We sell small robot kits and parts online, and our customers need a servo that turns without end to drive the wheels of hand-sized robots.
Orders go out in padded envelopes. Most returns so far are burnt motors, torn leads and wheels that will not stand still.

1. Output: endless rotation both ways, at least 40 rpm unloaded on 4.8 V, and 0.54 N m for a few seconds. A third of that torque must be held steadily. Customers may apply the full torque as a 54 N pull on a horn 10 mm from the axis.
2. Supply: 4.8 to 6 V DC, 6 W at most.
3. Command: pulses at 50 Hz. 1.5 ms means stop; 1 and 2 ms mean full speed each way.
4. Customers must be able to cure a creeping wheel without opening the servo.
5. Ten minutes of blocked wheel under power must not burn it out.
6. Mounting: from the front into a panel opening of 41.3 x 20.5 mm, tilted in if need be, on four M3 screws spaced 48 to 49 mm by 10 mm. It may be 60 mm long in front of the panel, 19 mm high in front and 30 mm deep behind.
7. Horns: the standard 25-tooth spline, 5.9 mm across, with a 2.6 mm self-tapping screw.
8. Lead: at least 250 mm long, ending in a three-way socket for 0.64 mm pins at 2.54 mm pitch. A 20 N tug must not damage it.
9. Mass: 45 g at most.
10. It must survive a 1 m drop onto a hard floor.
11. Use: indoors, 0 to 50 C, household dust, no water.
12. Volume: 200,000 a year.

The maker should be a small-appliance firm with machining, pressing, moulding and electronics assembly. It should have regular suppliers of castings, powder-metal parts, springs, rubber, cable, motors, bearings, fasteners and printed matter.

# The design

**What the torque and speed leave open**

I start with the motor, because the panel opening limits it most. Inside a 20 mm case with 1.1 mm walls there are 17.8 mm, so a round can of 17 mm is about the largest that goes in. A bought 17 x 17 mm brushed motor, wound for 3.9 ohm, gives 4.2 mN m per ampere above 0.05 A of friction. If the board limits it to 0.94 A, it gives 4.2 x 0.89 = 3.74 mN m.

I estimate 71% efficiency for a greased plastic train with the horn pulled sideways. Then 0.54 N m needs a reduction of at least 0.54 / (0.00374 x 0.71), about 203, and about 217 at 50 C, where ferrite magnets are 6% weaker. On 4.8 V the motor turns about 10,100 rpm with the train on it, so 40 rpm allows at most 252. I choose 9:51, 9:48, 8:28 and 11:24 teeth, which make 231:1.

The same motor wound for 4.6 ohm, on 207:1, would do at room temperature. At 50 C its resistance would let only 0.865 A through on 4.8 V, and the spline would get 514 mN m, 26 too few.

Three stages would need about 6.1:1 each. At the output, on 11.5 mm centres, that means a pinion with a pitch radius of 1.6 mm round a 1.5 mm pin, with only about half a millimetre left below the teeth. Four stages let the last one be a gentle 2.2:1 with thick teeth.

**Stacking it**

The motor and the 16.9 mm output wheel side by side would fill 34 of the 38.6 mm inside, leaving no room for the gears between them. So the gears go above a deck and the motor stands below it, at the end away from the output. All the intermediate gears share two axes 9 mm apart: the first and third gears on a centre pin, the second on a far pin directly above the motor. The motor's pinion is in the way there, so a moulded hood covers it and carries the far pin, and the second gear has a hollow drum that turns over the hood.

The board could stand upright beside the motor, but then the motor would need wires. Laid flat under the motor, it takes the motor's tags, the trimmer's legs and the lead straight into soldered holes. That costs 1.8 mm of height, which the 30 mm behind the panel allows.

**Teeth and pins**

Sintered steel gears would stand the most abuse. The four moulded gears weigh about 3 g; in steel they would be some five times heavier, and the servo would weigh about 50 g. So they are moulded.

At 0.54 N m the second gear's 8-tooth pinion carries 0.079 N m / 2 mm = 40 N on a 3 mm face of module 0.5. I estimate 56 MPa at its root, and 72 MPa at the current limit, where the spline gives up to 0.7 N m. Acetal yields near 65 MPa, so the second and third gears are glass-filled nylon, at about 110. The first gear and the output gear see about 37 and 41 MPa at that limit and stay acetal, which runs well on steel, bronze and greased ABS. The motor pinion has only 0.35 mm of metal between bore and tooth root, so it is hobbed brass.

The third gear loads the centre pin with about 68 N from the output and 40 N from the second gear. Taken at the middle of 10.5 mm of free pin, that is 108 x 10.5 / 4 = 284 N mm, or about 860 MPa in a 1.5 mm pin. That calls for a hardened pin, and ground ones are sold by length.

**A 54 N pull on a short stub**

The output gear is one acetal moulding from wheel to spline. It runs at the top in a bush, and at the bottom on a hollow 5.8 mm spigot of the deck, 9.4 mm lower. A 54 N pull at the spline's end puts 54 x 15.4 / 9.4 = 88 N on the bush, and the teeth can add about 13 N. Acetal turning directly in the ABS cover could wear the hole oval. A ball bearing would fit, but the journal slides at only 14 mm/s, so oil-filled bronze is enough. At the spline's root, 5.5 mm across with a 2.2 mm screw hole, full torque gives 17 MPa in shear. With 0.06 mm of play above and 0.1 mm below, the shaft can rock half a degree each way.

**Standing still**

There is no position to measure, so the pulse width sets the drive directly. A neutral fixed in the controller would creep whenever a customer's 1.5 ms is slightly off. Teaching the servo by a pulse sequence needs a routine on the customer's side. I use a 5 kilohm trimmer behind a 4.8 mm hole in the end wall, with a moulded partition behind it to take the screwdriver's push.

A blocked motor turns 0.94² x 3.9 = 3.4 W into heat. The controller therefore rests it after 3 s of stall, for long enough to keep the average under 0.75 W.

**Three layers and four screws**

A case split lengthwise would put every bearing seat across the joint. Three layers keep each seat round in one piece. All three are moulded in ABS with drafted walls and stepped lips at the seams against dust. Four 2 x 32 mm thread-forming screws run from the base through the middle case into posts of the top cover.

The ears belong to the top cover and are 2.5 mm thick. At worst, the pull gives 54 x 16.4 / 10 = 89 N on one side, or 44 N a screw. Over the 4.2 mm to the wall, that bends half an ear to about 19 MPa, not counting the notch at its root; ABS yields near 40, and the pull is to be tested. Their 4.5 mm holes on 48.8 x 10 mm let M3 screws sit anywhere from 48 to 49 mm.

The lead leaves through an elastomer grommet in a notch of the bottom cover. Closing the case squeezes it onto the wires, and an inner flange keeps it from being drawn out.

Assembly starts on the gear side. The first gear slides under the hood's boss and drops over the centre pin's boss, then both pins are pressed in. The second, output and third gears follow, the third last because its wheel overlaps the output's. The top cover, with label and bush, is pressed onto the pins. The case is turned over once, gripped with its cover. Motor, board and trimmer go in as one soldered unit with a dab of glue, then the grommet, the bottom cover and the screws. For service, the same screws open the board side; the glued motor is not meant to come out.

**Against the list**

- Speed: 43.7 rpm on 4.8 V by calculation, only 9% over on an estimated drag; motor scatter and cold drag must be measured before release. Rotation is endless both ways, with no stop and a full bridge.
- Torque: met by calculation, at room temperature with 3.74 mN m x 231 x 0.71 = 0.61 N m. On 4.8 V the shaft then still turns at about 7 rpm. At 50 C the winding has 12% more resistance and the magnets, if ferrite, are 6% weaker. With 0.4 ohm of lead, bridge and shunt, 4.8 / 4.77 = 1.01 A could still flow, so the motor gets its 0.94 A and the spline gives 0.89 x 3.95 x 231 x 0.71 = 577 mN m. The winding itself can heat up to about 90 C before 0.54 N m is missed. The 577 is 7% over on an estimated efficiency, so it isn't shown yet: motor and train are to be tested at 50 C, and the train must reach 67%.
- Steady third: about 0.3 A and 0.4 W of heat in the motor; a long run is to be tested.
- Supply: 6 V x 0.94 A = 5.6 W, met if the board's limit never passes 0.99 A; its scatter is to be worked out.
- Pulses, neutral and blocked wheel: provided for; the control software is to be tested on the board, and the winding's heat over ten blocked minutes at 50 C.
- Panel: met. The body is 40.8 x 20 mm, the ears span 54.6 mm, and it stands 16.4 mm in front and 27 mm behind, screw heads included. The grommet sticks out 3 mm, so that end goes in first, tilted; in a thick panel its rubber has to give a little, which is to be tested.
- Horn: met, with a 2.2 mm pilot hole 7 mm deep.
- Lead: length met, 290 mm; the tug is to be tested. Only squeezed rubber grips the wires; if its grip, still to be calculated, is under 20 N, they must be bonded into the grommet.
- Mass: met, 38 g.
- Drop: to be tested.
- Temperature and dust: lips at the seams, but the trim hole is open; to be tested.
- Volume: suits moulds, sintering and panelled boards.

Some weak spots stay open. There is no clutch, so a wheel forced round by hand can strip teeth; the buyer is to be asked whether it needs one. The first two stages have fine teeth, and with moulding scatter a few servos in a hundred may run a little rough; a running test must sort them out. The pin sockets need their core pins tuned; at the loose end of the band a pin is captive but not tight, so the core pins must be ground until every pin grips.

design.py (build123d, millimetres) builds the pieces and their assembly, and ends with product, the parts list, where each made piece names the folder of its shop programs. Its other words: bodies: what moves as one, the first standing still; joins: how the copies of a body hold; joints: a tree, each at 0 in the pose drawn; holds_by: the pair that keeps a setting, or hand, or load; couples: gears, screws, belts and cables; cables: drawn only; order: each copy with the way it comes from, and how far; show: about six seconds of the product at work; stands: false if it is held, hung or bolted down; mounted: what a wall, door or bench holds; carries: the load of its use; yearly: how many are made in a year; spec: the ratings, loads, sizes and flows of such a product; drives: what moves each axis; tools: tool points with their payload; tolerances: datums, sizes and fits that matter, by piece.

FILE: design.py
"""DS04-NFC continuous-rotation servo.

The case is drawn with X along it, away from the cable end, Y across it and Z from the base to the spline.
Round pieces are drawn about their own Z axis."""
import math
from collections import namedtuple

from build123d import *


# Case
LENGTH, WIDTH, CORNER = 40.8, 20, 1.2  # at the lower seam, where the case is widest
DRAFT, RIB_DRAFT = 0.5, 0.75
LOWER_SEAM, UPPER_SEAM, SHOULDER = 4.2, 25.6, 34.2
SHOULDER_EDGE, BASE_EDGE = 0.5, 0.3
WALL, ROOF, DECK = 1.1, 1.2, 1.4
LIP, SKIRT, LIP_PLAY = 0.6, 0.5, 0.1  # stepped lips at both seams
LOWER_RIM, UPPER_RIM = LOWER_SEAM + LIP, UPPER_SEAM + LIP
INSIDE_CORNER, ROOT, LEAD_IN = 0.7, 0.4, 0.3
TRIM_HOLE, TRIM_Z, TRIM_EDGE = 4.8, 15, 0.2

# Case screws: thread-forming, 2 x 32
SCREW_X, SCREW_Y = 18, 7.6
SCREW_D, SCREW_LENGTH, SCREW_HEAD, SCREW_HEAD_HEIGHT = 2, 32, 3.8, 1.66
SEAT_D, SEAT_DEPTH = 4, 0.3
POST_R, CLEAR_HOLE, PILOT_HOLE = 2.05, 2.4, 1.6

# Ears: the standard-size servo mount, four 4.5 holes on 48.8 x 10
EAR_SPAN, EAR_WIDTH, EAR_THICK, EAR_CORNER, EAR_ROOT = 54.6, 18.5, 2.5, 1, 0.3
MOUNT_PITCH, MOUNT_HOLE, MOUNT_SLOT, SLOT_FLARE = (48.8, 10), 4.5, 2.6, 0.4
EAR_RIB, EAR_RIB_HEIGHT, EAR_RIB_TIP = 1.1, 1.3, 0.1

# Gear train. The shifts share the root stress between pinion and wheel and leave 0.06 to 0.1 of backlash. The root is fully round below the form diameter.
# The contact ratios are 1.23 to 1.36, and 1.15 to 1.22 with the bores' play taken up
Gear = namedtuple("Gear", "teeth shift tip form")
Stage = namedtuple("Stage", "module pressure_angle centres face pinion wheel")
NEAR_CENTRES, OUTPUT_CENTRES = 9, 11.5
STAGE_1 = Stage(0.3, 20, NEAR_CENTRES, 0.8, Gear(9, 0.4, 3.54, 2.5), Gear(51, -0.7, 15.62, 14.64))
STAGE_2 = Stage(0.32, 25, NEAR_CENTRES, 1.8, Gear(9, 0.5, 3.76, 2.59), Gear(48, -1.07, 15.49, 14.38))
STAGE_3 = Stage(0.5, 25, NEAR_CENTRES, 3, Gear(8, 0.15, 5.15, 3.48), Gear(28, -0.32, 14.8, 13.05))
STAGE_4 = Stage(0.65, 25, OUTPUT_CENTRES, 5, Gear(11, -0.1, 8.5, 6.45), Gear(24, 0.13, 16.9, 14.6))

# Axes
OUTPUT_X = -10.2
CENTRE_X = OUTPUT_X + OUTPUT_CENTRES
MOTOR_X = CENTRE_X + NEAR_CENTRES

# Raised gear housing on the top cover
PAD_TOP, PAD_WIDTH, PAD_END, PAD_CORNER, PAD_EDGE, PAD_DRAFT = 36.2, 18, 14.1, 0.6, 0.3, 1
DISC_D, NOSE_D = 19.4, 13.2
RING_D, RING_TOP, CAP_D, CAP_TOP, SHAFT_HOLE = 13.4, 37.8, 11.2, 38.2, 6.5
FRAME_LENGTH, FRAME_WIDTH, FRAME_HEIGHT, FRAME_RIM, BUMP_D, BUMP_HEIGHT = 12.1, 17.8, 0.45, 0.7, 4, 0.3
LABEL_LENGTH, LABEL_WIDTH, LABEL_THICK, LABEL_CORNER = 10.4, 16.1, 0.1, 0.3  # blank film
LABEL_X, LABEL_Z = PAD_END - 0.1 - FRAME_LENGTH / 2, PAD_TOP + 0.25

# Board: its parts stand on top, beside the motor, and only solder joints lie under it
BOARD_LENGTH, BOARD_WIDTH, BOARD_THICK, BOARD_NOTCH, LEAD_NOTCH = 36, 17, 0.8, (2.4, 3.3), (2.8, 5)
BOARD_Z = WALL + 1
BOARD_TOP = BOARD_Z + BOARD_THICK
BOARD_RIBS_X, RIB, RIB_REACH, BOARD_PLAY = (OUTPUT_X, -1.5, 13.8), 1.2, 1.2, 0.2
BOARD_BOSS_HOLE, TAG_HOLE, LEG_HOLE, WIRE_HOLE, WIRE_PAD_X = 5, 1.5, 0.9, 0.7, -13.9

# Motor: it stands on its nylon brush cap, which keeps the steel can off the board
MOTOR_D, MOTOR_LENGTH, MOTOR_BOSS, MOTOR_BOSS_HEIGHT, MOTOR_SHAFT = 17, 17, 4.5, 1.3, 1.5
BRUSH_CAP_D, BRUSH_CAP_PROUD, KNURL_D = 15.6, 0.4, 1.51
TAG_Y, TAG_SIZE = 6, (1.2, 0.3, 1.5)
MOTOR_FACE = BOARD_TOP + MOTOR_LENGTH
MOTOR_PLAY, MOTOR_SEAT_D, GLUE_GAP, CRADLE_END, CRADLE_OPEN = 0.04, 7, 0.12, 12, 5

# Deck and gear stack. Each axis has 2 x FLOAT of end float, which closes no gap between two gears by more than half
DECK_UNDER = MOTOR_FACE + 0.2
DECK_TOP = DECK_UNDER + DECK
FLOAT, GEAR_GAP = 0.1, 0.5
PIN_D, PIN_SEAT, PIN_CHAMFER, GEAR_BORE = 1.5, 1.48, 0.15, 1.55  # the pins are pressed into deck and top cover, and the gears turn on them
PIN_BOSS, HOOD_BOSS, FAR_BOSS, SOCKET_FLOOR = 3.6, 3.4, 3, 0.5
CENTRE_PIN_Z, CENTRE_PIN_LENGTH, FAR_PIN_Z, FAR_PIN_LENGTH = MOTOR_FACE + SOCKET_FLOOR, 15, 24.85, 11
FIRST_Z = DECK_TOP + 0.6
SECOND_Z = FIRST_Z + STAGE_1.face + GEAR_GAP
THIRD_Z = SECOND_Z + STAGE_2.face + GEAR_GAP
THIRD_WHEEL_Z = THIRD_Z + STAGE_4.face + GEAR_GAP
STACK_TOP = THIRD_WHEEL_Z + STAGE_3.face
FIRST_WEB_D, PILOT_DEPTH, PILOT_PLAY, FIRST_SLIDE = 11, 0.3, 0.2, 0.62  # the first gear slides under the hood and drops over the centre pin's boss
THIRD_WEB, THIRD_RECESS = 1.2, 8.4
FIRST_GATE, SECOND_GATE, THIRD_GATE, OUTPUT_GATE = 3.8, 5.6, 5.25, 6.4  # radii of the pin gates: none is on a face that runs
GATE_D, GATE_WELL, WELL_DEPTH = 0.8, 1.2, 0.3
PINION_Z, PINION_LENGTH, PINION_CHAMFER, PINION_NOSE = FIRST_Z - 0.6, 2, 0.1, (0.2, 0.4)
HOOD_D, HOOD_OPEN, HOOD_CEILING, HOOD_ROOF, HOOD_TOP = 6.4, 0.8, 23.9, 1, 27.6
DRUM_D, DRUM_WALL, DRUM_NECK = 8.8, 0.9, 5.6
CEILING = PAD_TOP - ROOF
SOCKET_END = LABEL_Z - SOCKET_FLOOR

# Output: the spline is the 25-tooth standard-servo spline, 5.9 across
SPLINE_D, SPLINE_ROOT, SPLINE_TEETH, SPLINE_START, SPLINE_END = 5.9, 5.5, 25, 38.2, 42
HORN_HOLE, HORN_HOLE_DEPTH = 2.2, 7  # pilot for a 2.6 horn screw
BUSH_BORE, BUSH_D, BUSH_LENGTH, BUSH_PRESS, BUSH_EDGE = 6, 10, 2.5, 0.09, 0.15
BUSH_Z = CAP_TOP - 1 - BUSH_LENGTH
HUB_D, HUB_FOOT, OUTPUT_Z, OUTPUT_RIM, OUTPUT_WEB, RUNNING_PLAY = 7.6, 8.4, 24.4, 11.4, 2, 0.06
OUTPUT_FACE = STAGE_4.face + STAGE_4.module
OUTPUT_WHEEL_Z, OUTPUT_CORE_END = THIRD_Z + STAGE_4.face - OUTPUT_FACE, 33.2
STAND_D, STAND_CORE, SPIGOT_D, SPIGOT_PLAY, SPIGOT_TOP = 8.4, 3.2, 5.8, 0.1, 28.9  # hollow boss under the output gear
BRACE_PITCH, BRACE_DEPTH = 6, 6  # box of ribs under that boss

# Bands of the moulded seats, under and over the diameter, and the zones that hold the centre pin's axis and the other axes
SOCKET_BAND, BORE_BAND, MOTOR_BAND, SPIGOT_BAND, BUSH_BAND = (-0.005, 0.06), (-0.035, 0.03), (0, 0.075), (-0.04, 0.04), (-0.05, 0.045)
CENTRE_ZONE, AXIS_ZONE = 0.095, 0.115

# Trimmer
TRIMMER_SIZE, TRIMMER_PLAY, KNOB_D, KNOB_HEIGHT = (4.7, 6.6, 7), 0.2, 4.4, 0.5
TRIMMER_BACK = OUTPUT_X - (BRACE_PITCH + RIB) / 2
LEG_ROOT_X, LEG_X, LEG_BENDS, LEG_PITCH, LEG_D, LEG_PROUD = -14.4, -11.8, (10.5, 6), 2.5, 0.6, 0.7

# Lead, grommet and plug
WIRE_D, LEAD_Z = 1.4, 3
GROMMET_WIDTH, GROMMET_THICK, GROMMET_OUT, GROMMET_TAPER, GROMMET_CORNER = 7, 4, 3, 8, 1
NECK_LENGTH, NECK_WIDTH, NECK_THICK = WALL + 0.05, 5.8, 2 * (LOWER_SEAM - LEAD_Z)
FLANGE, FLANGE_RISE = (1.05, 9, 4.4), 0.4  # the flange is caught between the end wall and the board's edge
NECK_SQUEEZE = 0.3  # closing the case squeezes the rubber 23% onto the lead
PLUG_SIZE, PLUG_PITCH = (14, 8, 2.6), 2.54  # three-way servo socket for 0.64 square pins
LEAD_BEND = [((-26.5, 1.6), (0, 0.8, 1)), ((-28.2, -2), (0, 1, 0.2)), ((-29.2, -13), (0, 1, 0.02))]  # X and Z of the case, and the heading
LEAD_LOOP = [((-2, 48, 56), (-0.15, 1, -0.1)), ((-14, 74, 28), (-0.3, 0, -1))]
LEAD_ON_FLOOR = [((-30, 48), (-0.5, -1, 0)), ((-56, -16), (-0.2, -1, 0)), ((-40, -55), (1, -0.7, 0))]
PLUG_AT = (-14, -62, 0)

ON_BASE = (Align.CENTER, Align.CENTER, Align.MIN)
SCREWS = [(sx * SCREW_X, sy * SCREW_Y) for sx in (-1, 1) for sy in (-1, 1)]


def lean(height):
    """How far a drafted wall moves in over this height."""
    return abs(height) * math.tan(math.radians(DRAFT))


def level(part, z):
    """The edges of a part that lie at height z."""
    return part.edges().filter_by(lambda edge: all(abs((edge @ t).Z - z) < 1e-4 for t in (0, 0.5, 1)))


def circles(part, z, diameter):
    """The round edges at height z that have about this diameter."""
    return level(part, z).filter_by(GeomType.CIRCLE).filter_by(lambda edge: abs(2 * edge.radius - diameter) < 0.4)


def case_plan(z, inset=0.0):
    """The outline of the case at height z."""
    inset += lean(z - LOWER_SEAM)
    with BuildSketch(Plane.XY.offset(z)) as plan:
        RectangleRounded(LENGTH - 2 * inset, WIDTH - 2 * inset, CORNER - inset)
    return plan.sketch


def room(mouth, floor):
    """The drafted room between the walls and the four screw posts."""
    inset = WALL + lean(mouth - LOWER_SEAM)
    length, width = LENGTH - 2 * inset, WIDTH - 2 * inset
    with BuildPart() as space:
        with BuildSketch(Plane.XY.offset(mouth)) as plan:
            Rectangle(length, width)
            with GridLocations(2 * (SCREW_X + POST_R), 2 * (SCREW_Y + POST_R), 2, 2):
                RectangleRounded(4 * POST_R, 4 * POST_R, POST_R, mode=Mode.SUBTRACT)
            fillet([v for v in plan.vertices() if abs(v.X) > length / 2 - 0.01 or abs(v.Y) > width / 2 - 0.01], INSIDE_CORNER)
        extrude(amount=floor - mouth)
        draft(space.faces().filter_by(Plane.XY, reverse=True), Plane((0, 0, mouth), z_dir=(0, 0, floor - mouth)), DRAFT)
        fillet(level(space, floor), ROOT)
    return space.part


def pad_plan(z, inset=0.0):
    """The raised gear housing: a disc over the output gear, a flat for the label and a nose over the second gear."""
    with BuildSketch(Plane.XY.offset(z)) as plan:
        with Locations((OUTPUT_X, 0)):
            Circle(DISC_D / 2 - inset)
            RectangleRounded(PAD_END - OUTPUT_X - inset, PAD_WIDTH - 2 * inset, PAD_CORNER, align=(Align.MIN, Align.CENTER))
        with Locations((MOTOR_X, 0)):
            Circle(NOSE_D / 2 - inset)
    return plan.sketch


def hood_plan(z, diameter):
    """The hood over the motor pinion, open toward the first gear."""
    with BuildSketch(Plane.XY.offset(z)) as plan:
        with Locations((MOTOR_X, 0)):
            Circle(diameter / 2)
        with Locations((MOTOR_X - HOOD_OPEN, 0)):
            Rectangle(HOOD_D, HOOD_D, align=(Align.MAX, Align.CENTER), mode=Mode.SUBTRACT)
    return plan.sketch


def turn(points, x=0.0, y=0.0):
    """A half section of (radius, z) points and its upright axis at x, y: the arguments of revolve."""
    with BuildSketch(Plane((x, y, 0), x_dir=(1, 0, 0), z_dir=(0, -1, 0))) as half:
        with BuildLine():
            Polyline(*points, close=True)
        make_face()
    return half.sketch, Axis((x, y, 0), (0, 0, 1))


def socket(diameter, mouth, end, lead_in=LEAD_IN, drafted=False):
    """The half section of a hole with a lead-in at its mouth."""
    way, r = math.copysign(lead_in, end - mouth), diameter / 2
    return [(0, mouth), (r + lead_in, mouth), (r, mouth + way), (r - drafted * lean(end - mouth), end), (0, end)]


def polar(radius, angle):
    return radius * math.cos(angle), radius * math.sin(angle)


def toothed(tooth, teeth, z):
    """One tooth's outline, repeated round the axis."""
    outline = Wire([edge.rotate(Axis.Z, 360 * k / teeth) for k in range(teeth) for edge in tooth.edges()])
    with BuildSketch(Plane.XY.offset(z)) as plan:
        add(Face(outline))
    return plan.sketch


def ratio(stage):
    return stage.wheel.teeth / stage.pinion.teeth


def gear_plan(stage, gear, z):
    """Involute teeth with fully round roots. A pinion has a tooth on +X, a wheel a gap."""
    module, teeth, tip, form = stage.module, gear.teeth, gear.tip / 2, gear.form / 2
    alpha, step = math.radians(stage.pressure_angle), math.tau / teeth
    pitch = module * teeth / 2
    base = pitch * math.cos(alpha)
    foot = max(base, form)
    thick = module * (math.pi / 2 + 2 * gear.shift * math.tan(alpha))
    middle = step / 2 if gear is stage.wheel else 0

    def roll(radius):
        return math.acos(base / max(radius, base))

    def angle(radius, side):
        return middle + side * (thick / (2 * pitch) + math.tan(alpha) - alpha - math.tan(roll(radius)) + roll(radius))

    radii = [foot + (tip - foot) * (k / 4) ** 1.5 for k in range(5)]
    with BuildLine() as tooth:
        for side in (-1, 1):
            flank = [polar(r, angle(r, side)) for r in radii]
            ThreePointArc(*flank[:3])
            ThreePointArc(*flank[2:])
            if form < base:
                Line(polar(form, angle(form, side)), flank[0])
        Line(polar(tip, angle(tip, -1)), polar(tip, angle(tip, 1)))
        TangentArc(polar(form, angle(form, 1)), polar(form, angle(form, -1) + step), tangent=polar(-1, angle(form, 1) - roll(form)))
    return toothed(tooth, teeth, z)


def gate_well(x, z, way=1):
    """The dimple that keeps a torn pin gate below the face at height z. It is sunk along way."""
    r, floor = GATE_WELL / 2, z + way * WELL_DEPTH
    return turn([(0, z), (r + WELL_DEPTH, z), (r, floor), (0, floor)], x)


def spline_plan(z):
    """Serrations with round crests and roots."""
    step, mean = math.tau / SPLINE_TEETH, (SPLINE_D + SPLINE_ROOT) / 4
    with BuildLine() as tooth:
        ThreePointArc(polar(mean, -step / 4), polar(SPLINE_D / 2, 0), polar(mean, step / 4))
        ThreePointArc(polar(mean, step / 4), polar(SPLINE_ROOT / 2, step / 2), polar(mean, 3 * step / 4))
    return toothed(tooth, SPLINE_TEETH, z)


def make_bottom_cover():
    with BuildPart() as cover:
        extrude(case_plan(LOWER_SEAM), -LOWER_SEAM, taper=DRAFT)
        fillet(cover.edges().group_by(Axis.Z)[0], BASE_EDGE)
        extrude(case_plan(LOWER_SEAM, SKIRT + LIP_PLAY), LIP, taper=10)
        add(room(LOWER_RIM, WALL), mode=Mode.SUBTRACT)
        # Ribs that catch the board in a knock
        with BuildSketch(Plane.XY.offset(WALL)):
            with Locations([(x, side * (WIDTH / 2 - WALL - RIB_REACH / 4)) for x in BOARD_RIBS_X for side in (-1, 1)]):
                Rectangle(WALL - 0.2, 1.5 * RIB_REACH)
        extrude(amount=BOARD_Z - BOARD_PLAY - WALL, taper=DRAFT)
        # Notch for the grommet's neck
        with Locations((-LENGTH / 2, 0, LEAD_Z - NECK_THICK / 2)):
            Box(3 * WALL, NECK_WIDTH, LOWER_SEAM, align=ON_BASE, mode=Mode.SUBTRACT)
        r = CLEAR_HOLE / 2 - 0.1
        for x, y in SCREWS:
            revolve(*turn([(0, 0), (SEAT_D / 2, 0), (SEAT_D / 2, SEAT_DEPTH), (r, SEAT_DEPTH), (r + lean(LOWER_RIM), LOWER_RIM), (0, LOWER_RIM)], x, y), mode=Mode.SUBTRACT)
    return cover.part


def output_stand():
    """The boss that the output gear rides on: a thrust step and a spigot, both with round roots. Its flat lets the first gear in"""
    step, stand, spigot = OUTPUT_Z - FLOAT, STAND_D / 2, SPIGOT_D / 2
    with BuildPart() as boss:
        revolve(*turn([(0, DECK_UNDER), (stand + 2 * ROOT, DECK_UNDER), (stand + 2 * ROOT, DECK_TOP), (stand, DECK_TOP), (stand - lean(step - DECK_TOP), step), (spigot, step),
                       (spigot - lean(SPIGOT_TOP - step), SPIGOT_TOP - LEAD_IN), (spigot - LEAD_IN, SPIGOT_TOP), (0, SPIGOT_TOP)], OUTPUT_X))
        fillet(circles(boss, DECK_TOP, STAND_D) + circles(boss, step, SPIGOT_D), ROOT)
        split(bisect_by=Plane((OUTPUT_X + spigot + 0.03, 0, step), z_dir=(1, 0, lean(1))), keep=Keep.BOTTOM)
    return boss.part


def make_middle_case():
    waist, across = (LOWER_SEAM + UPPER_SEAM) / 2, WIDTH - 1.5 * WALL
    with BuildPart() as case:
        extrude(case_plan(LOWER_SEAM), UPPER_SEAM - LOWER_SEAM, taper=DRAFT)
        extrude(case_plan(UPPER_SEAM, SKIRT + LIP_PLAY), LIP, taper=10)
        add(room(LOWER_SEAM, DECK_UNDER), mode=Mode.SUBTRACT)
        add(room(UPPER_RIM, DECK_TOP), mode=Mode.SUBTRACT)
        # Cradle round the motor's can
        with BuildSketch(Plane.XY.offset(DECK_UNDER)):
            with Locations((MOTOR_X, 0)):
                Circle(MOTOR_D / 2 + GLUE_GAP + RIB)
            with Locations((MOTOR_X - CRADLE_OPEN, 0)):
                Rectangle(RIB, across, align=(Align.MAX, Align.CENTER))
                Rectangle(WIDTH, WIDTH, align=(Align.MIN, Align.CENTER), mode=Mode.SUBTRACT)
            with Locations((MOTOR_X, 0)):
                Circle(MOTOR_D / 2 + GLUE_GAP, mode=Mode.SUBTRACT)
        extrude(amount=CRADLE_END - DECK_UNDER, taper=RIB_DRAFT)
        # Partition with two guides: it backs the trimmer against the screwdriver
        with BuildSketch(Plane.XY.offset(DECK_UNDER)):
            with Locations((TRIMMER_BACK, 0)):
                Rectangle(RIB, across, align=(Align.MIN, Align.CENTER))
                with GridLocations(0, TRIMMER_SIZE[1] + RIB + TRIMMER_PLAY, 1, 2):
                    Rectangle(1.5, RIB, align=(Align.MAX, Align.CENTER))
        extrude(amount=CRADLE_END - DECK_UNDER, taper=RIB_DRAFT)
        # With the partition, a box of ribs leads the output boss's tilt into the side walls
        with BuildSketch(Plane.XY.offset(DECK_UNDER)):
            with Locations((OUTPUT_X + BRACE_PITCH / 2, 0)):
                Rectangle(RIB, across)
            with Locations([(OUTPUT_X, side * (STAND_D - RIB) / 2) for side in (-1, 1)]):
                Rectangle(BRACE_PITCH, RIB)
        extrude(amount=-BRACE_DEPTH, taper=RIB_DRAFT)
        # Recess for the bottom cover's lip; the wall stays whole where it presses the grommet
        with BuildSketch(Plane.XY.offset(LOWER_SEAM)):
            RectangleRounded(LENGTH - 2 * SKIRT, WIDTH - 2 * SKIRT, CORNER - SKIRT)
            with Locations((-LENGTH / 2, 0)):
                Rectangle(3 * WALL, NECK_WIDTH - 2 * LIP_PLAY, mode=Mode.SUBTRACT)
        extrude(amount=LIP, taper=DRAFT, mode=Mode.SUBTRACT)
        # Ribs over the board's edges; their ends reach down inside the bottom cover
        with BuildSketch(Plane.XY.offset(DECK_UNDER)):
            with Locations([(BOARD_RIBS_X[0], side * (across / 2 - RIB_REACH)) for side in (-1, 1)]):
                Rectangle(RIB, 2 * RIB_REACH)
        extrude(amount=BOARD_TOP + BOARD_PLAY - DECK_UNDER, taper=DRAFT)
        with BuildSketch(Plane.XY.offset(LOWER_RIM)):
            with Locations([(BOARD_RIBS_X[0], side * (WIDTH / 2 - WALL + LIP_PLAY)) for side in (-1, 1)]):
                Rectangle(2 * RIB, SKIRT)
        extrude(amount=BOARD_TOP - LOWER_RIM, taper=-5, mode=Mode.SUBTRACT)
        # Motor seat, hood and the far pin's socket
        with Locations((MOTOR_X, 0, MOTOR_FACE)):
            Cylinder(MOTOR_SEAT_D / 2, DECK_UNDER - MOTOR_FACE, align=ON_BASE)
        extrude(hood_plan(DECK_TOP, HOOD_D), HOOD_CEILING + HOOD_ROOF - DECK_TOP, taper=DRAFT)
        revolve(*turn(socket(MOTOR_BOSS + MOTOR_PLAY, MOTOR_FACE, HOOD_CEILING, drafted=True), MOTOR_X), mode=Mode.SUBTRACT)
        with BuildSketch(Plane.XY.offset(HOOD_CEILING)):
            with Locations((MOTOR_X, 0)):
                Circle(HOOD_BOSS / 2)
        extrude(amount=HOOD_TOP - HOOD_CEILING, taper=DRAFT)
        revolve(*turn(socket(PIN_SEAT, HOOD_TOP, FAR_PIN_Z), MOTOR_X), mode=Mode.SUBTRACT)
        # The centre pin's boss, whose top pilots and carries the first gear
        pad = FIRST_Z - FLOAT / 2
        with Locations((CENTRE_X, 0, MOTOR_FACE)):
            Cylinder(PIN_BOSS / 2, pad - MOTOR_FACE, align=ON_BASE)
        chamfer(circles(case, pad, PIN_BOSS), PIN_CHAMFER)
        revolve(*turn(socket(PIN_SEAT, pad, CENTRE_PIN_Z, PIN_CHAMFER), CENTRE_X), mode=Mode.SUBTRACT)
        add(output_stand())
        core = STAND_CORE / 2
        revolve(*turn([(0, DECK_UNDER), (core, DECK_UNDER), (core - 0.2, SPIGOT_TOP), (0, SPIGOT_TOP)], OUTPUT_X), mode=Mode.SUBTRACT)
        # Screw passages, cored from both ends
        r = CLEAR_HOLE / 2
        for x, y in SCREWS:
            revolve(*turn([(0, LOWER_RIM), (r, LOWER_RIM), (r - 0.1, waist), (r, UPPER_RIM), (0, UPPER_RIM)], x, y), mode=Mode.SUBTRACT)
        # Trim hole, with a round edge
        with BuildSketch(Plane.YZ.offset(-LENGTH / 2)):
            with Locations((0, TRIM_Z)):
                Circle(TRIM_HOLE / 2)
        extrude(amount=2 * WALL, taper=DRAFT, mode=Mode.SUBTRACT)
        fillet(case.edges(Select.LAST).filter_by(lambda edge: edge.length > TRIM_HOLE).sort_by(Axis.X)[0], TRIM_EDGE)
    return case.part


def make_top_cover():
    ear_top, wall_x, post_end = UPPER_SEAM + EAR_THICK, LENGTH / 2 - lean(SHOULDER - LOWER_SEAM), SHOULDER - WALL
    with BuildPart() as cover:
        extrude(case_plan(UPPER_SEAM), SHOULDER - UPPER_SEAM, taper=DRAFT)
        fillet(cover.edges().group_by(Axis.Z)[-1], SHOULDER_EDGE)
        extrude(pad_plan(SHOULDER - SHOULDER_EDGE), PAD_TOP - SHOULDER + SHOULDER_EDGE, taper=PAD_DRAFT)
        fillet(cover.edges().group_by(Axis.Z)[-1], PAD_EDGE)
        # Stepped output boss
        for diameter, foot, top in ((RING_D, PAD_TOP, RING_TOP), (CAP_D, RING_TOP, CAP_TOP)):
            with BuildSketch(Plane.XY.offset(foot)):
                with Locations((OUTPUT_X, 0)):
                    Circle(diameter / 2)
            extrude(amount=top - foot, taper=PAD_DRAFT)
            fillet(cover.edges().group_by(Axis.Z)[-1], PAD_EDGE)
        fillet(circles(cover, PAD_TOP, RING_D), PAD_EDGE)
        # Raised label pad with its frame, and the bump over the centre pin
        with Locations((CENTRE_X, 0, PAD_TOP)):
            Cylinder(BUMP_D / 2, BUMP_HEIGHT, align=ON_BASE)
        with BuildSketch(Plane.XY.offset(PAD_TOP - PAD_EDGE)):
            with Locations((LABEL_X, 0)):
                RectangleRounded(FRAME_LENGTH, FRAME_WIDTH, PAD_CORNER)
        extrude(amount=PAD_EDGE + FRAME_HEIGHT)
        fillet(cover.edges().filter_by(lambda edge: abs(edge.center().Z - PAD_TOP - FRAME_HEIGHT) < 1e-4), FRAME_HEIGHT / 4)
        with BuildSketch(Plane.XY.offset(LABEL_Z)):
            with Locations((LABEL_X, 0)):
                RectangleRounded(FRAME_LENGTH - 2 * FRAME_RIM, FRAME_WIDTH - 2 * FRAME_RIM, PAD_EDGE)
        extrude(amount=FRAME_HEIGHT, mode=Mode.SUBTRACT)
        # Ears with their holes, flared slots and ribs
        with BuildSketch(Plane.XY.offset(UPPER_SEAM)) as ears:
            RectangleRounded(EAR_SPAN, EAR_WIDTH, EAR_CORNER)
            with GridLocations(*MOUNT_PITCH, 2, 2):
                Circle(MOUNT_HOLE / 2, mode=Mode.SUBTRACT)
            with GridLocations(EAR_SPAN, MOUNT_PITCH[1], 2, 2):
                Rectangle(MOUNT_HOLE, MOUNT_SLOT, mode=Mode.SUBTRACT)
            chamfer([v for v in ears.vertices() if abs(v.X) > EAR_SPAN / 2 - 0.01 and abs(v.Y) < MOUNT_PITCH[1] / 2 + MOUNT_SLOT], SLOT_FLARE)
        extrude(amount=EAR_THICK, taper=DRAFT)
        with BuildSketch(Plane.XZ):
            with Locations((0, ear_top + EAR_ROOT / 2)):
                Rectangle(2 * (wall_x + EAR_ROOT), EAR_ROOT)
            with Locations([(side * (wall_x + EAR_ROOT), ear_top + EAR_ROOT) for side in (-1, 1)]):
                Circle(EAR_ROOT, mode=Mode.SUBTRACT)
        extrude(amount=WIDTH / 2 - CORNER, both=True)
        tip = EAR_SPAN / 2 - 0.1
        with BuildSketch(Plane.XZ):
            Polygon((-tip, ear_top), (tip, ear_top), (tip, ear_top + EAR_RIB_TIP), (wall_x, ear_top + EAR_RIB_HEIGHT),
                    (-wall_x, ear_top + EAR_RIB_HEIGHT), (-tip, ear_top + EAR_RIB_TIP), align=None)
        extrude(amount=EAR_RIB / 2, both=True)
        # Gear room
        add(room(UPPER_SEAM, post_end), mode=Mode.SUBTRACT)
        extrude(pad_plan(post_end - 2 * ROOT, WALL), CEILING - post_end + 2 * ROOT, taper=PAD_DRAFT, mode=Mode.SUBTRACT)
        fillet(level(cover, CEILING), ROOT)
        extrude(case_plan(UPPER_SEAM, SKIRT), LIP, taper=DRAFT, mode=Mode.SUBTRACT)
        # Seat of the output bush
        seat = BUSH_D / 2
        with Locations((OUTPUT_X, 0, BUSH_Z)):
            Cylinder(seat + WALL, CEILING - BUSH_Z, align=ON_BASE)
        revolve(*turn(socket(BUSH_D, BUSH_Z, BUSH_Z + BUSH_LENGTH), OUTPUT_X), mode=Mode.SUBTRACT)
        with Locations((OUTPUT_X, 0, CAP_TOP)):
            Hole(SHAFT_HOLE / 2, CAP_TOP - BUSH_Z)
        # Sockets for the upper ends of the gear pins
        for x, diameter, mouth, lead_in in ((CENTRE_X, PIN_BOSS + 0.4, THIRD_WHEEL_Z + THIRD_WEB + FLOAT, LEAD_IN), (MOTOR_X, FAR_BOSS, STACK_TOP + FLOAT, PIN_CHAMFER)):
            with BuildSketch(Plane.XY.offset(CEILING)):
                with Locations((x, 0)):
                    Circle(diameter / 2)
            extrude(amount=mouth - CEILING, taper=PAD_DRAFT)
            revolve(*turn(socket(PIN_SEAT, mouth, SOCKET_END, lead_in), x), mode=Mode.SUBTRACT)
        for x, y in SCREWS:
            revolve(*turn(socket(PILOT_HOLE, UPPER_RIM, post_end, drafted=True), x, y), mode=Mode.SUBTRACT)
    return cover.part


def make_motor_pinion():
    """Its bore has the shaft's size, so that only the crests of the knurl bite. Its nose leads it into mesh."""
    tip, (drop, length) = STAGE_1.pinion.tip / 2, PINION_NOSE
    with BuildPart() as pinion:
        extrude(gear_plan(STAGE_1, STAGE_1.pinion, 0), PINION_LENGTH)
        revolve(*turn([(tip - drop, PINION_LENGTH), (tip + drop, PINION_LENGTH - 2 * length), (tip + drop, PINION_LENGTH)]), mode=Mode.SUBTRACT)
        revolve(*turn(socket(MOTOR_SHAFT, 0, PINION_LENGTH, PINION_CHAMFER)), mode=Mode.SUBTRACT)
    return pinion.part


def make_first_gear():
    """The ring under its wheel centres it on the deck's boss until the pin is in."""
    height, pilot, web = THIRD_Z - FLOAT / 2 - FIRST_Z, (PIN_BOSS + PILOT_PLAY) / 2, FIRST_WEB_D / 2
    with BuildPart() as gear:
        extrude(gear_plan(STAGE_1, STAGE_1.wheel, 0), STAGE_1.face)
        extrude(gear_plan(STAGE_2, STAGE_2.pinion, STAGE_1.face), height - STAGE_1.face)
        revolve(*turn([(pilot, 0), (pilot + PILOT_PLAY, -PILOT_DEPTH), (web, -PILOT_DEPTH), (web + PILOT_DEPTH, 0)]))
        revolve(*gate_well(FIRST_GATE, -PILOT_DEPTH), mode=Mode.SUBTRACT)
        revolve(*turn(socket(GEAR_BORE, height, 0, PIN_CHAMFER)), mode=Mode.SUBTRACT)
    return gear.part


def make_second_gear():
    """Its hollow drum turns over the hood of the motor pinion."""
    seat, height = HOOD_TOP + FLOAT - SECOND_Z, STACK_TOP - SECOND_Z
    drum_top, neck_top = seat + DRUM_WALL, THIRD_WHEEL_Z - GEAR_GAP - SECOND_Z
    with BuildPart() as gear:
        extrude(gear_plan(STAGE_2, STAGE_2.wheel, 0), STAGE_2.face)
        with BuildSketch(Plane.XY.offset(STAGE_2.face)):
            Circle(DRUM_D / 2)
        extrude(amount=drum_top - STAGE_2.face, taper=1)
        fillet(level(gear, drum_top), DRUM_WALL)
        fillet(circles(gear, STAGE_2.face, DRUM_D), 0.2)
        with BuildSketch(Plane.XY.offset(drum_top)):
            Circle(DRUM_NECK / 2)
        extrude(amount=neck_top - drum_top, taper=1)
        fillet(circles(gear, drum_top, DRUM_NECK), ROOT)
        extrude(gear_plan(STAGE_3, STAGE_3.pinion, neck_top), height - neck_top)
        with BuildSketch():
            Circle(DRUM_D / 2 - DRUM_WALL)
        extrude(amount=seat, taper=1, mode=Mode.SUBTRACT)
        fillet(level(gear, seat), ROOT)
        revolve(*gate_well(SECOND_GATE, 0), mode=Mode.SUBTRACT)
        revolve(*turn(socket(GEAR_BORE, seat, height)), mode=Mode.SUBTRACT)
    return gear.part


def make_third_gear():
    wheel_z = THIRD_WHEEL_Z - THIRD_Z
    with BuildPart() as gear:
        extrude(gear_plan(STAGE_4, STAGE_4.pinion, 0), wheel_z)
        extrude(gear_plan(STAGE_3, STAGE_3.wheel, wheel_z), STAGE_3.face)
        with BuildSketch(Plane.XY.offset(wheel_z + STAGE_3.face)):
            Circle(THIRD_RECESS / 2)
        extrude(amount=THIRD_WEB - STAGE_3.face, taper=3, mode=Mode.SUBTRACT)
        fillet(level(gear, wheel_z + THIRD_WEB), ROOT)
        revolve(*gate_well(THIRD_GATE, wheel_z + STAGE_3.face, -1), mode=Mode.SUBTRACT)
        revolve(*turn(socket(GEAR_BORE, 0, wheel_z + THIRD_WEB)), mode=Mode.SUBTRACT)
    return gear.part


def make_output_gear():
    """One moulding from wheel to spline, with no stop lug."""
    wheel_z, face = OUTPUT_WHEEL_Z - OUTPUT_Z, OUTPUT_FACE
    shoulder, spline_z, end = BUSH_Z - FLOAT - OUTPUT_Z, SPLINE_START - OUTPUT_Z, SPLINE_END - OUTPUT_Z
    hub, foot, journal = HUB_D / 2, HUB_FOOT / 2, (BUSH_BORE - RUNNING_PLAY) / 2
    bore, bore_end, core_end = (SPIGOT_D + SPIGOT_PLAY) / 2, SPIGOT_TOP + GEAR_GAP - OUTPUT_Z, OUTPUT_CORE_END - OUTPUT_Z
    web = wheel_z + face / 2
    with BuildPart() as gear:
        extrude(gear_plan(STAGE_4, STAGE_4.wheel, wheel_z), face)
        for z, way in ((wheel_z, 1), (wheel_z + face, -1)):
            with BuildSketch(Plane.XY.offset(z)):
                Circle(OUTPUT_RIM / 2)
            extrude(amount=way * (face - OUTPUT_WEB) / 2, taper=5, mode=Mode.SUBTRACT)
        revolve(*turn([(0, 0), (foot - 0.1, 0), (foot, web), (hub, web), (hub - 0.1, shoulder), (journal, shoulder), (journal, spline_z), (0, spline_z)]))
        fillet(level(gear, web - OUTPUT_WEB / 2) + level(gear, web + OUTPUT_WEB / 2), ROOT)
        fillet(circles(gear, shoulder, BUSH_BORE), BUSH_EDGE)
        extrude(spline_plan(spline_z), end - spline_z)
        revolve(*turn([(SPLINE_D / 2 - 0.12, end), (journal + 0.1, end - LEAD_IN), (journal + 0.1, end)]), mode=Mode.SUBTRACT)
        # Bore for the deck's boss, cored on above it to even the wall
        revolve(*turn([(0, 0), (bore + ROOT, 0), (bore, ROOT), (bore - lean(bore_end), bore_end), (bore - 1.2, core_end), (0, core_end)]), mode=Mode.SUBTRACT)
        revolve(*turn(socket(HORN_HOLE, end, end - HORN_HOLE_DEPTH)), mode=Mode.SUBTRACT)
    return gear.part


def make_output_bush():
    """Oil-filled bronze, pressed into the top cover. Each chamfer ends in a land for the punch."""
    inner, outer, edge = BUSH_BORE / 2, (BUSH_D + BUSH_PRESS) / 2, BUSH_EDGE
    end = [(inner, edge), (inner + edge, edge), (inner + 2 * edge, 0), (outer - 2 * edge, 0), (outer - edge, edge), (outer, edge)]
    with BuildPart() as bush:
        revolve(*turn(end + [(r, BUSH_LENGTH - z) for r, z in end[::-1]]))
    return bush.part


def make_grommet():
    """X is 0 at the outside of the end wall, and the wires lie in the plane Z = 0."""
    with BuildPart() as grommet:
        with BuildSketch(Plane.YZ):
            RectangleRounded(GROMMET_WIDTH, GROMMET_THICK, GROMMET_CORNER)
        extrude(amount=-GROMMET_OUT, taper=GROMMET_TAPER)
        fillet(grommet.edges().group_by(Axis.X)[0], 0.4)
        with BuildSketch(Plane.YZ):
            RectangleRounded(NECK_WIDTH, NECK_THICK + NECK_SQUEEZE, 0.3)
        extrude(amount=NECK_LENGTH)
        with BuildSketch(Plane.YZ.offset(NECK_LENGTH)):
            with Locations((0, FLANGE_RISE)):
                RectangleRounded(*FLANGE[1:], 0.5)
        extrude(amount=FLANGE[0])
        with BuildSketch(Plane.YZ):
            SlotOverall(3 * WIRE_D, WIRE_D)
        extrude(amount=GROMMET_OUT + 1, both=True, mode=Mode.SUBTRACT)
    return grommet.part


def make_label():
    with BuildPart() as label:
        with BuildSketch():
            RectangleRounded(LABEL_LENGTH, LABEL_WIDTH, LABEL_CORNER)
        extrude(amount=LABEL_THICK)
    return label.part


TAGS = [(MOTOR_X, side * TAG_Y) for side in (1, -1)]
LEGS = [(LEG_X, k * LEG_PITCH) for k in (-1, 0, 1)]
WIRE_PADS = [(WIRE_PAD_X, k * WIRE_D) for k in (-1, 0, 1)]


def board_plan():
    with BuildSketch() as plan:
        Rectangle(BOARD_LENGTH, BOARD_WIDTH)
        with GridLocations(BOARD_LENGTH, BOARD_WIDTH, 2, 2):
            RectangleRounded(2 * BOARD_NOTCH[0], 2 * BOARD_NOTCH[1], 1, mode=Mode.SUBTRACT)
        with Locations((-BOARD_LENGTH / 2, 0)):
            RectangleRounded(2 * LEAD_NOTCH[0], LEAD_NOTCH[1], 0.5, mode=Mode.SUBTRACT)
        with Locations((MOTOR_X, 0)):
            Circle(BOARD_BOSS_HOLE / 2, mode=Mode.SUBTRACT)
    return plan.sketch


def make_control_board():
    with BuildPart() as board:
        extrude(board_plan(), BOARD_THICK)
        for places, diameter in ((TAGS, TAG_HOLE), (LEGS, LEG_HOLE), (WIRE_PADS, WIRE_HOLE)):
            with Locations(places):
                Hole(diameter / 2)
    return board.part


def make_motor():
    """Can, magnets and brush cap; Z is 0 at the rear face."""
    with BuildPart() as motor:
        Cylinder(BRUSH_CAP_D / 2, BRUSH_CAP_PROUD, align=ON_BASE)
        with Locations((0, 0, BRUSH_CAP_PROUD)):
            Cylinder(MOTOR_D / 2, MOTOR_LENGTH - BRUSH_CAP_PROUD, align=ON_BASE)
        fillet(motor.edges().group_by(Axis.Z)[-1], 0.6)
        with Locations((0, 0, -MOTOR_BOSS_HEIGHT)):
            Cylinder(MOTOR_BOSS / 2, MOTOR_LENGTH + 2 * MOTOR_BOSS_HEIGHT, align=ON_BASE)
        chamfer(motor.edges().group_by(Axis.Z)[-1] + motor.edges().group_by(Axis.Z)[0], LEAD_IN)
        with GridLocations(0, 2 * TAG_Y, 1, 2):
            Box(*TAG_SIZE, align=(Align.CENTER, Align.CENTER, Align.MAX))
        with Locations((0, 0, MOTOR_LENGTH)):
            with PolarLocations(5, 2, start_angle=90):
                Hole(0.8, 2)
        with PolarLocations(MOTOR_D / 2, 4, start_angle=45):
            Box(0.8, 2, 1.5, align=ON_BASE, mode=Mode.SUBTRACT)
        with Locations((0, 0, 1.5)):
            Cylinder(6, MOTOR_LENGTH - 2.5, align=ON_BASE, mode=Mode.SUBTRACT)
        with Locations((0, 0, -0.5)):
            Cylinder(MOTOR_SHAFT / 2 + 0.02, MOTOR_LENGTH + 3, align=ON_BASE, mode=Mode.SUBTRACT)
    return motor.part


def make_motor_rotor():
    # The straight knurl under the pinion, 1.56 over its crests, is drawn plain at its mean size
    knurl_z = PINION_Z - BOARD_TOP
    with BuildPart() as rotor:
        with BuildSketch(Plane.XY.offset(5)):
            Circle(5.7)
            with PolarLocations(5, 3):
                Rectangle(4, 1.2, mode=Mode.SUBTRACT)
        extrude(amount=MOTOR_LENGTH - 6.1)
        with Locations((0, 0, 1.6)):
            Cylinder(1.8, 3.4, align=ON_BASE)
        with Locations((0, 0, -0.4)):
            Cylinder(MOTOR_SHAFT / 2, knurl_z + 0.4, align=ON_BASE)
        with Locations((0, 0, knurl_z)):
            Cylinder(KNURL_D / 2, PINION_LENGTH, align=ON_BASE)
        chamfer(rotor.edges().group_by(Axis.Z)[-1], 0.2)
    return rotor.part


def make_trimmer():
    """X is 0 at its back, and the knob's axis is the X axis."""
    course = [(LEG_ROOT_X, TRIM_Z), (LEG_ROOT_X, LEG_BENDS[0]), (LEG_X, LEG_BENDS[1]), (LEG_X, BOARD_Z - LEG_PROUD)]
    with BuildPart() as trimmer:
        Box(*TRIMMER_SIZE, align=(Align.MAX, Align.CENTER, Align.CENTER))
        chamfer(trimmer.edges().group_by(Axis.Z)[-1], 0.5)
        for _, y in LEGS:
            with BuildLine() as leg:
                FilletPolyline(*((x - TRIMMER_BACK, y, z - TRIM_Z) for x, z in course), radius=2 * LEG_D)
            with BuildSketch():
                with Locations((LEG_ROOT_X - TRIMMER_BACK, y)):
                    Circle(LEG_D / 2)
            sweep(path=leg.line)
        with BuildSketch(Plane.YZ.offset(-TRIMMER_SIZE[0])):
            Circle(KNOB_D / 2 + 0.03)
        extrude(amount=2, mode=Mode.SUBTRACT)
    return trimmer.part


def make_trimmer_knob():
    with BuildPart() as knob:
        with BuildSketch(Plane.YZ.offset(-TRIMMER_SIZE[0] - KNOB_HEIGHT)):
            Circle(KNOB_D / 2)
        extrude(amount=KNOB_HEIGHT + 2)
        with Locations((-TRIMMER_SIZE[0] - KNOB_HEIGHT, 0, 0)):
            Box(2, 0.7, 3, mode=Mode.SUBTRACT)
    return knob.part


def dowel(length):
    with BuildPart() as pin:
        Cylinder(PIN_D / 2, length, align=ON_BASE)
        chamfer(pin.edges().filter_by(GeomType.CIRCLE), PIN_CHAMFER)
    return pin.part


def make_centre_pin():
    return dowel(CENTRE_PIN_LENGTH)


def make_far_pin():
    return dowel(FAR_PIN_LENGTH)


def make_case_screw():
    """Cross-recessed pan head; it forms its own thread in the top cover."""
    r, head = SCREW_D / 2, SCREW_HEAD / 2
    with BuildPart() as screw:
        revolve(*turn([(0, -SCREW_LENGTH), (0.2, -SCREW_LENGTH), (r, 1.6 - SCREW_LENGTH), (r, 0), (head, 0), (head, SCREW_HEAD_HEIGHT), (0, SCREW_HEAD_HEIGHT)]))
        fillet(screw.edges().group_by(Axis.Z)[-1], 0.75)
        with BuildSketch(Plane.XY.offset(SCREW_HEAD_HEIGHT)):
            Rectangle(2.1, 0.55)
            Rectangle(0.55, 2.1)
        extrude(amount=-1.1, taper=6, mode=Mode.SUBTRACT)
    return screw.part


def make_plug():
    """The wires enter at X = 0; two bevelled edges key it."""
    length, width, thick = PLUG_SIZE
    with BuildPart() as plug:
        Box(*PLUG_SIZE, align=(Align.MIN, Align.CENTER, Align.MIN))
        chamfer(plug.edges().filter_by(Axis.X).group_by(Axis.Z)[0], 0.6)
        for x, size in ((0, (4, 1.7, 1.7)), (length, (12, 0.9, 0.9))):
            with Locations([(x, k * PLUG_PITCH, thick / 2) for k in (-1, 0, 1)]):
                Box(*size, mode=Mode.SUBTRACT)
        with Locations([(length / 2 - 0.5, k * PLUG_PITCH, thick) for k in (-1, 0, 1)]):
            Box(2.2, 1.5, 0.8, mode=Mode.SUBTRACT)
    return plug.part


STANDING = Plane((0, 0, EAR_SPAN / 2), x_dir=(0, 0, -1), z_dir=(0, -1, 0))
SHAFT_WAY, CABLE_END = list(STANDING.z_dir), list(-STANDING.x_dir)
BASE_WAY = list(-STANDING.z_dir)


def at(x=0.0, y=0.0, z=0.0):
    return STANDING.location * Pos(x, y, z)


def point(x, y, z):
    return list(STANDING.from_local_coords((x, y, z)))


def wire(k):
    """One wire of the 290 mm lead, from its pad through the grommet, over the back and along the floor to the plug."""
    y, wall = k * WIRE_D, -LENGTH / 2
    way = [(point(WIRE_PAD_X, y, BOARD_TOP + WIRE_D / 2 + 0.1), CABLE_END)]
    way += [(point(x, y, LEAD_Z), CABLE_END) for x in (wall + NECK_LENGTH + FLANGE[0], wall - GROMMET_OUT)]
    way += [(point(x, y, z), heading) for (x, z), heading in LEAD_BEND]
    way += [(Vector(place) + (y, 0, 0), heading) for place, heading in LEAD_LOOP]
    way += [(Vector(*place, WIRE_D / 2) + Vector(-heading[1], heading[0]).normalized() * y, heading) for place, heading in LEAD_ON_FLOOR]
    way += [(Vector(PLUG_AT) + (1.5, k * PLUG_PITCH, PLUG_SIZE[2] / 2), (1, 0, 0))]
    return [["frame", list(place), list(heading)] for place, heading in way]


def sized(x, z, diameter, band, **more):
    """The tolerance of a round face on the upright axis at x."""
    return {"at": [x, 0, z], "d": diameter, "size": list(band), **more}


def gear_seats(centre_z, far_z, *seats):
    """The tolerances of a case piece. Its rim and the sockets of the two gear pins are the datums."""
    sockets = [sized(CENTRE_X, centre_z, PIN_SEAT, SOCKET_BAND, position=CENTRE_ZONE), sized(MOTOR_X, far_z, PIN_SEAT, SOCKET_BAND, position=AXIS_ZONE)]
    return {"datums": [[0, WIDTH / 2 - WALL, UPPER_RIM], *(hole["at"] for hole in sockets)],
            "features": [*sockets, *(sized(*seat, position=AXIS_ZONE) for seat in seats)]}

if __name__ == "__main__":
    case_screw = make_case_screw()
    assembly = Compound(children=[
        at() * make_middle_case(),  # Middle case-1
        at() * make_top_cover(),  # Top cover-1
        at() * make_bottom_cover(),  # Bottom cover-1
        at(LABEL_X, 0, LABEL_Z) * make_label(),  # Label-1
        at(OUTPUT_X, 0, OUTPUT_Z) * make_output_gear(),  # Output gear-1
        at(OUTPUT_X, 0, BUSH_Z) * make_output_bush(),  # Output bush-1
        at(CENTRE_X, 0, THIRD_Z) * Rot(0, 0, 180) * make_third_gear(),  # Third gear-1
        at(MOTOR_X, 0, SECOND_Z) * Rot(0, 0, 180) * make_second_gear(),  # Second gear-1
        at(CENTRE_X, 0, FIRST_Z) * make_first_gear(),  # First gear-1
        at(CENTRE_X, 0, CENTRE_PIN_Z) * make_centre_pin(),  # Centre pin-1
        at(MOTOR_X, 0, FAR_PIN_Z) * make_far_pin(),  # Far pin-1
        at(MOTOR_X, 0, PINION_Z) * Rot(0, 0, 180) * make_motor_pinion(),  # Motor pinion-1
        at(MOTOR_X, 0, BOARD_TOP) * make_motor(),  # Motor-1
        at(MOTOR_X, 0, BOARD_TOP) * make_motor_rotor(),  # Motor rotor-1
        at(0, 0, BOARD_Z) * make_control_board(),  # Control board-1
        at(TRIMMER_BACK, 0, TRIM_Z) * make_trimmer(),  # Trimmer-1
        at(TRIMMER_BACK, 0, TRIM_Z) * make_trimmer_knob(),  # Trimmer knob-1
        at(-LENGTH / 2, 0, LEAD_Z) * make_grommet(),  # Grommet-1
        Pos(PLUG_AT) * make_plug(),  # Plug-1
        *[at(x, y, SEAT_DEPTH) * Rot(180, 0, 0) * case_screw for x, y in SCREWS],  # Case screw
    ])

MOTOR = "brushed DC motor 17 x 17, 4.8 to 6 V, wound for 3.9 ohm, on 4.8 V 10470 rpm free and 5 mN m at 1.23 A stall, nylon brush cap, knurled 1.5 shaft"
TRIMMER = "trimmer potentiometer 5k 0.1 W, 6 mm, side adjust, long cranked legs"
CASE_SCREWS = [f"Case screw-{n}" for n in range(1, 5)]

product = {
    "name": "DS04-NFC continuous-rotation servo",
    "yearly": 200000,
    "pieces": {
        "Top cover": {"folder": "top_cover", "material": "ABS", "finish": "#2b2a2d plastic"},
        "Middle case": {"folder": "middle_case", "material": "ABS", "finish": "#2b2a2d plastic"},
        "Bottom cover": {"folder": "bottom_cover", "material": "ABS", "finish": "#2b2a2d plastic"},
        "Output gear": {"folder": "output_gear", "material": "acetal (POM)", "finish": "#fbfaff plastic"},
        "Third gear": {"folder": "third_gear", "material": "PA6-GF30", "finish": "#fbfaff plastic"},
        "Second gear": {"folder": "second_gear", "material": "PA6-GF30", "finish": "#fbfaff plastic"},
        "First gear": {"folder": "first_gear", "material": "acetal (POM)", "finish": "#fbfaff plastic"},
        "Motor pinion": {"folder": "motor_pinion", "material": "brass C360", "finish": "brass"},
        "Output bush": {"folder": "output_bush", "material": "sintered bronze", "finish": "bronze"},
        "Grommet": {"folder": "grommet", "material": "TPE", "finish": "black rubber"},
        "Label": {"folder": "label", "material": "PET", "finish": "#fbfaff plastic"},
        "Control board": {"folder": "control_board", "material": "FR4", "finish": "green plastic"},
        "Motor": {"bought": MOTOR, "material": "steel", "finish": "zinc steel", "grams": 10.5},
        "Motor rotor": {"bought": MOTOR, "material": "steel", "finish": "steel", "grams": 4.9},
        "Trimmer": {"bought": TRIMMER, "material": "PBT-GF30", "finish": "black plastic", "grams": 0.35},
        "Trimmer knob": {"bought": TRIMMER, "material": "PA6", "finish": "black plastic", "grams": 0.05},
        "Centre pin": {"bought": "hardened and ground pin 1.5 x 15, sold by length", "material": "bearing steel 100Cr6", "finish": "steel", "grams": 0.21},
        "Far pin": {"bought": "hardened and ground pin 1.5 x 11, sold by length", "material": "bearing steel 100Cr6", "finish": "steel", "grams": 0.15},
        "Case screw": {"bought": "TAPPING 2x32", "finish": "zinc steel"},
        "Plug": {"bought": "servo plug, 3-way socket at 2.54 mm with crimped contacts, 3 A", "material": "PBT-GF30", "finish": "black plastic", "grams": 0.5},
    },
    # The core pins of the moulds are tuned to these bands; those of the gear pins' sockets are ground down until the pins grip.
    "tolerances": {
        "Middle case": gear_seats(DECK_TOP, HOOD_TOP - 1, (MOTOR_X, DECK_UNDER + DECK / 2, MOTOR_BOSS + MOTOR_PLAY, MOTOR_BAND),
                                  (OUTPUT_X, SPIGOT_TOP - 2, SPIGOT_D, SPIGOT_BAND)),
        "Top cover": gear_seats(CEILING, PAD_TOP - ROOF / 2, (OUTPUT_X, BUSH_Z + BUSH_LENGTH / 2, BUSH_D, BUSH_BAND)),
        "First gear": {"features": [sized(0, STAGE_1.face, GEAR_BORE, BORE_BAND)]},
        "Second gear": {"features": [sized(0, THIRD_WHEEL_Z - SECOND_Z, GEAR_BORE, BORE_BAND)]},
        "Third gear": {"features": [sized(0, STAGE_4.face, GEAR_BORE, BORE_BAND)]},
        "Output gear": {"features": [sized(0, SPIGOT_TOP - 2 - OUTPUT_Z, SPIGOT_D + SPIGOT_PLAY, SPIGOT_BAND)]},
    },
    "bodies": {
        "frame": ["Middle case-1"],
        "output": ["Output gear-1"],
        "third gear": ["Third gear-1"],
        "second gear": ["Second gear-1"],
        "first gear": ["First gear-1"],
        "rotor": ["Motor rotor-1", "Motor pinion-1"],
        "knob": ["Trimmer knob-1"],
    },
    # Teeth, pins and the output's spigot are greased; the grease is not drawn
    "joins": [
        *[[pin, case, "press"] for pin in ("Centre pin-1", "Far pin-1") for case in ("Middle case-1", "Top cover-1")],
        ["Output bush-1", "Top cover-1", "press"],
        ["Motor pinion-1", "Motor rotor-1", "press"],
        ["Motor-1", "Middle case-1", "glue"],
        ["Motor-1", "Control board-1", "solder"],
        ["Trimmer-1", "Control board-1", "solder"],
        ["Label-1", "Top cover-1", "glue"],  # the film is self-adhesive
    ],
    "joints": [
        {"name": "output", "type": "hinge", "on": "frame", "moves": "output", "at": point(OUTPUT_X, 0, BUSH_Z), "axis": SHAFT_WAY},
        {"name": "third gear", "type": "hinge", "on": "frame", "moves": "third gear", "at": point(CENTRE_X, 0, THIRD_WHEEL_Z), "axis": SHAFT_WAY},
        {"name": "second gear", "type": "hinge", "on": "frame", "moves": "second gear", "at": point(MOTOR_X, 0, THIRD_WHEEL_Z), "axis": SHAFT_WAY},
        {"name": "first gear", "type": "hinge", "on": "frame", "moves": "first gear", "at": point(CENTRE_X, 0, SECOND_Z), "axis": SHAFT_WAY},
        {"name": "rotor", "type": "hinge", "on": "frame", "moves": "rotor", "at": point(MOTOR_X, 0, MOTOR_FACE), "axis": SHAFT_WAY},
        {"name": "trim", "type": "hinge", "on": "frame", "moves": "knob", "at": point(TRIMMER_BACK - TRIMMER_SIZE[0], 0, TRIM_Z), "axis": CABLE_END,
         "range": [-120, 120], "holds_by": ["Trimmer-1", "Trimmer knob-1"]},
    ],
    "couples": [
        {"follows": "third gear", "drive": "output", "ratio": -ratio(STAGE_4), "between": ["Third gear-1", "Output gear-1"]},
        {"follows": "second gear", "drive": "third gear", "ratio": -ratio(STAGE_3), "between": ["Second gear-1", "Third gear-1"]},
        {"follows": "first gear", "drive": "second gear", "ratio": -ratio(STAGE_2), "between": ["First gear-1", "Second gear-1"]},
        {"follows": "rotor", "drive": "first gear", "ratio": -ratio(STAGE_1), "between": ["Motor pinion-1", "First gear-1"]},
    ],
    # 231:1. The motor gives 4.2 mN m an ampere above its 0.05 A of friction; with lead, bridge and shunt it has 4.3 ohm, so on 4.8 V it runs the spline at 44 rpm.
    # The board limits it to 0.94 A, or 3.74 mN m, on any supply. That is 0.7 N m at the spline freshly greased (81%), and 0.61 N m with a friction of 0.1 and the horn's pull (71%).
    "drives": [{"joint": "output", "by": ["Motor-1", "Motor rotor-1"], "rated": 0.54, "peak": 0.7, "speed": 264, "brake": False}],
    "tools": [{"on": "Output gear-1", "at": point(OUTPUT_X, 10, SPLINE_END), "payload_kg": 5.5}],
    # Supply: 4.8 to 6 V, 1 A at most, from the host through the plug and three 28 AWG wires; brown is ground, red supply, orange the 50 Hz pulse. They end on J1.
    # Logic rail: 3.3 V, 3 mA, from the regulator U2, for the controller U1 and the trimmer RV1.
    # Motor: from the bridge Q1 to Q4 (4 A), which U1's comparator chops at 0.94 A by the shunt R7; its two tags are soldered through the board at M1.
    # Overload: U1 reads the shunt too, and rests the motor after 3 s of stall, so that it never takes more than 0.75 W of heat on average.
    # Trimmer: its three legs are soldered through the board, and its wiper goes to an analogue input of U1.
    # There is no brake, encoder, fuse or stop button: the bridge opens when pulses cease, and the host limits and cuts the supply.
    # The wires are one ribbon, parted at the plug; their stripped ends go on through the holes of J1 and are soldered
    "cables": [{"d": WIRE_D, "finish": finish, "through": wire(k)} for k, finish in ((-1, "#a5705f plastic"), (0, "#f5283c plastic"), (1, "#ff7a28 plastic"))],
    # The gear side is built and shut first. The case is turned over once, gripped together with its cover, and lies on that cover for all the rest.
    "order": [
        {"put": ["Middle case-1"]},
        {"put": ["First gear-1"], "path": [[0, -PILOT_DEPTH - FLOAT, 0], [0, 0, FIRST_SLIDE], [0, -15, 0]]},
        {"put": ["Centre pin-1", "Far pin-1"], "from": SHAFT_WAY, "travel": 15},
        {"put": ["Second gear-1"], "from": SHAFT_WAY, "travel": 15},
        {"put": ["Output gear-1"], "from": SHAFT_WAY, "travel": 15},
        {"put": ["Third gear-1"], "from": SHAFT_WAY, "travel": 18},
        {"group": "gear cover", "steps": [
            {"put": ["Top cover-1"]},
            {"put": ["Label-1"], "from": SHAFT_WAY, "travel": 10},
            {"put": ["Output bush-1"], "from": BASE_WAY, "travel": 14},
        ]},
        {"put": ["@gear cover"], "from": SHAFT_WAY, "travel": 22},
        {"group": "drive unit", "steps": [
            {"put": ["Motor-1", "Motor rotor-1"]},
            {"put": ["Motor pinion-1"], "from": SHAFT_WAY, "travel": 8},
            {"put": ["Control board-1"], "from": BASE_WAY, "travel": 8},
            {"put": ["Trimmer-1", "Trimmer knob-1"], "from": SHAFT_WAY, "travel": 25},
        ]},
        {"put": ["@drive unit"], "from": BASE_WAY, "travel": 30},
        # Grommet and plug are on the lead, which is soldered to the board before the drive unit goes in
        {"put": ["Grommet-1"], "from": BASE_WAY, "travel": 10},
        {"put": ["Plug-1"], "from": [0, 0, 1], "travel": 10},
        {"put": ["Bottom cover-1"], "from": BASE_WAY, "travel": 12},
        {"put": CASE_SCREWS, "from": BASE_WAY, "travel": 36},
    ],
    "show": [
        {"move": {"trim": 60, "output": 10}, "seconds": 0.6},
        {"move": {"trim": 0, "output": 20}, "seconds": 0.6},
        {"move": {"output": 660}, "seconds": 2.4, "steady": True},
        {"move": {"output": 0}, "seconds": 2.5, "steady": True},
    ],
    "carries": [{"on": ["Output gear-1"], "newtons": 54}],  # the pull on a horn of 10 mm radius at full torque
    "stands": False,
    "mounted": ["Top cover-1"],
    "spec": {"grams": 38, "volts": 6, "watts": 6, "loads": [{"joint": "output", "newton_metres": 0.54}]},
}
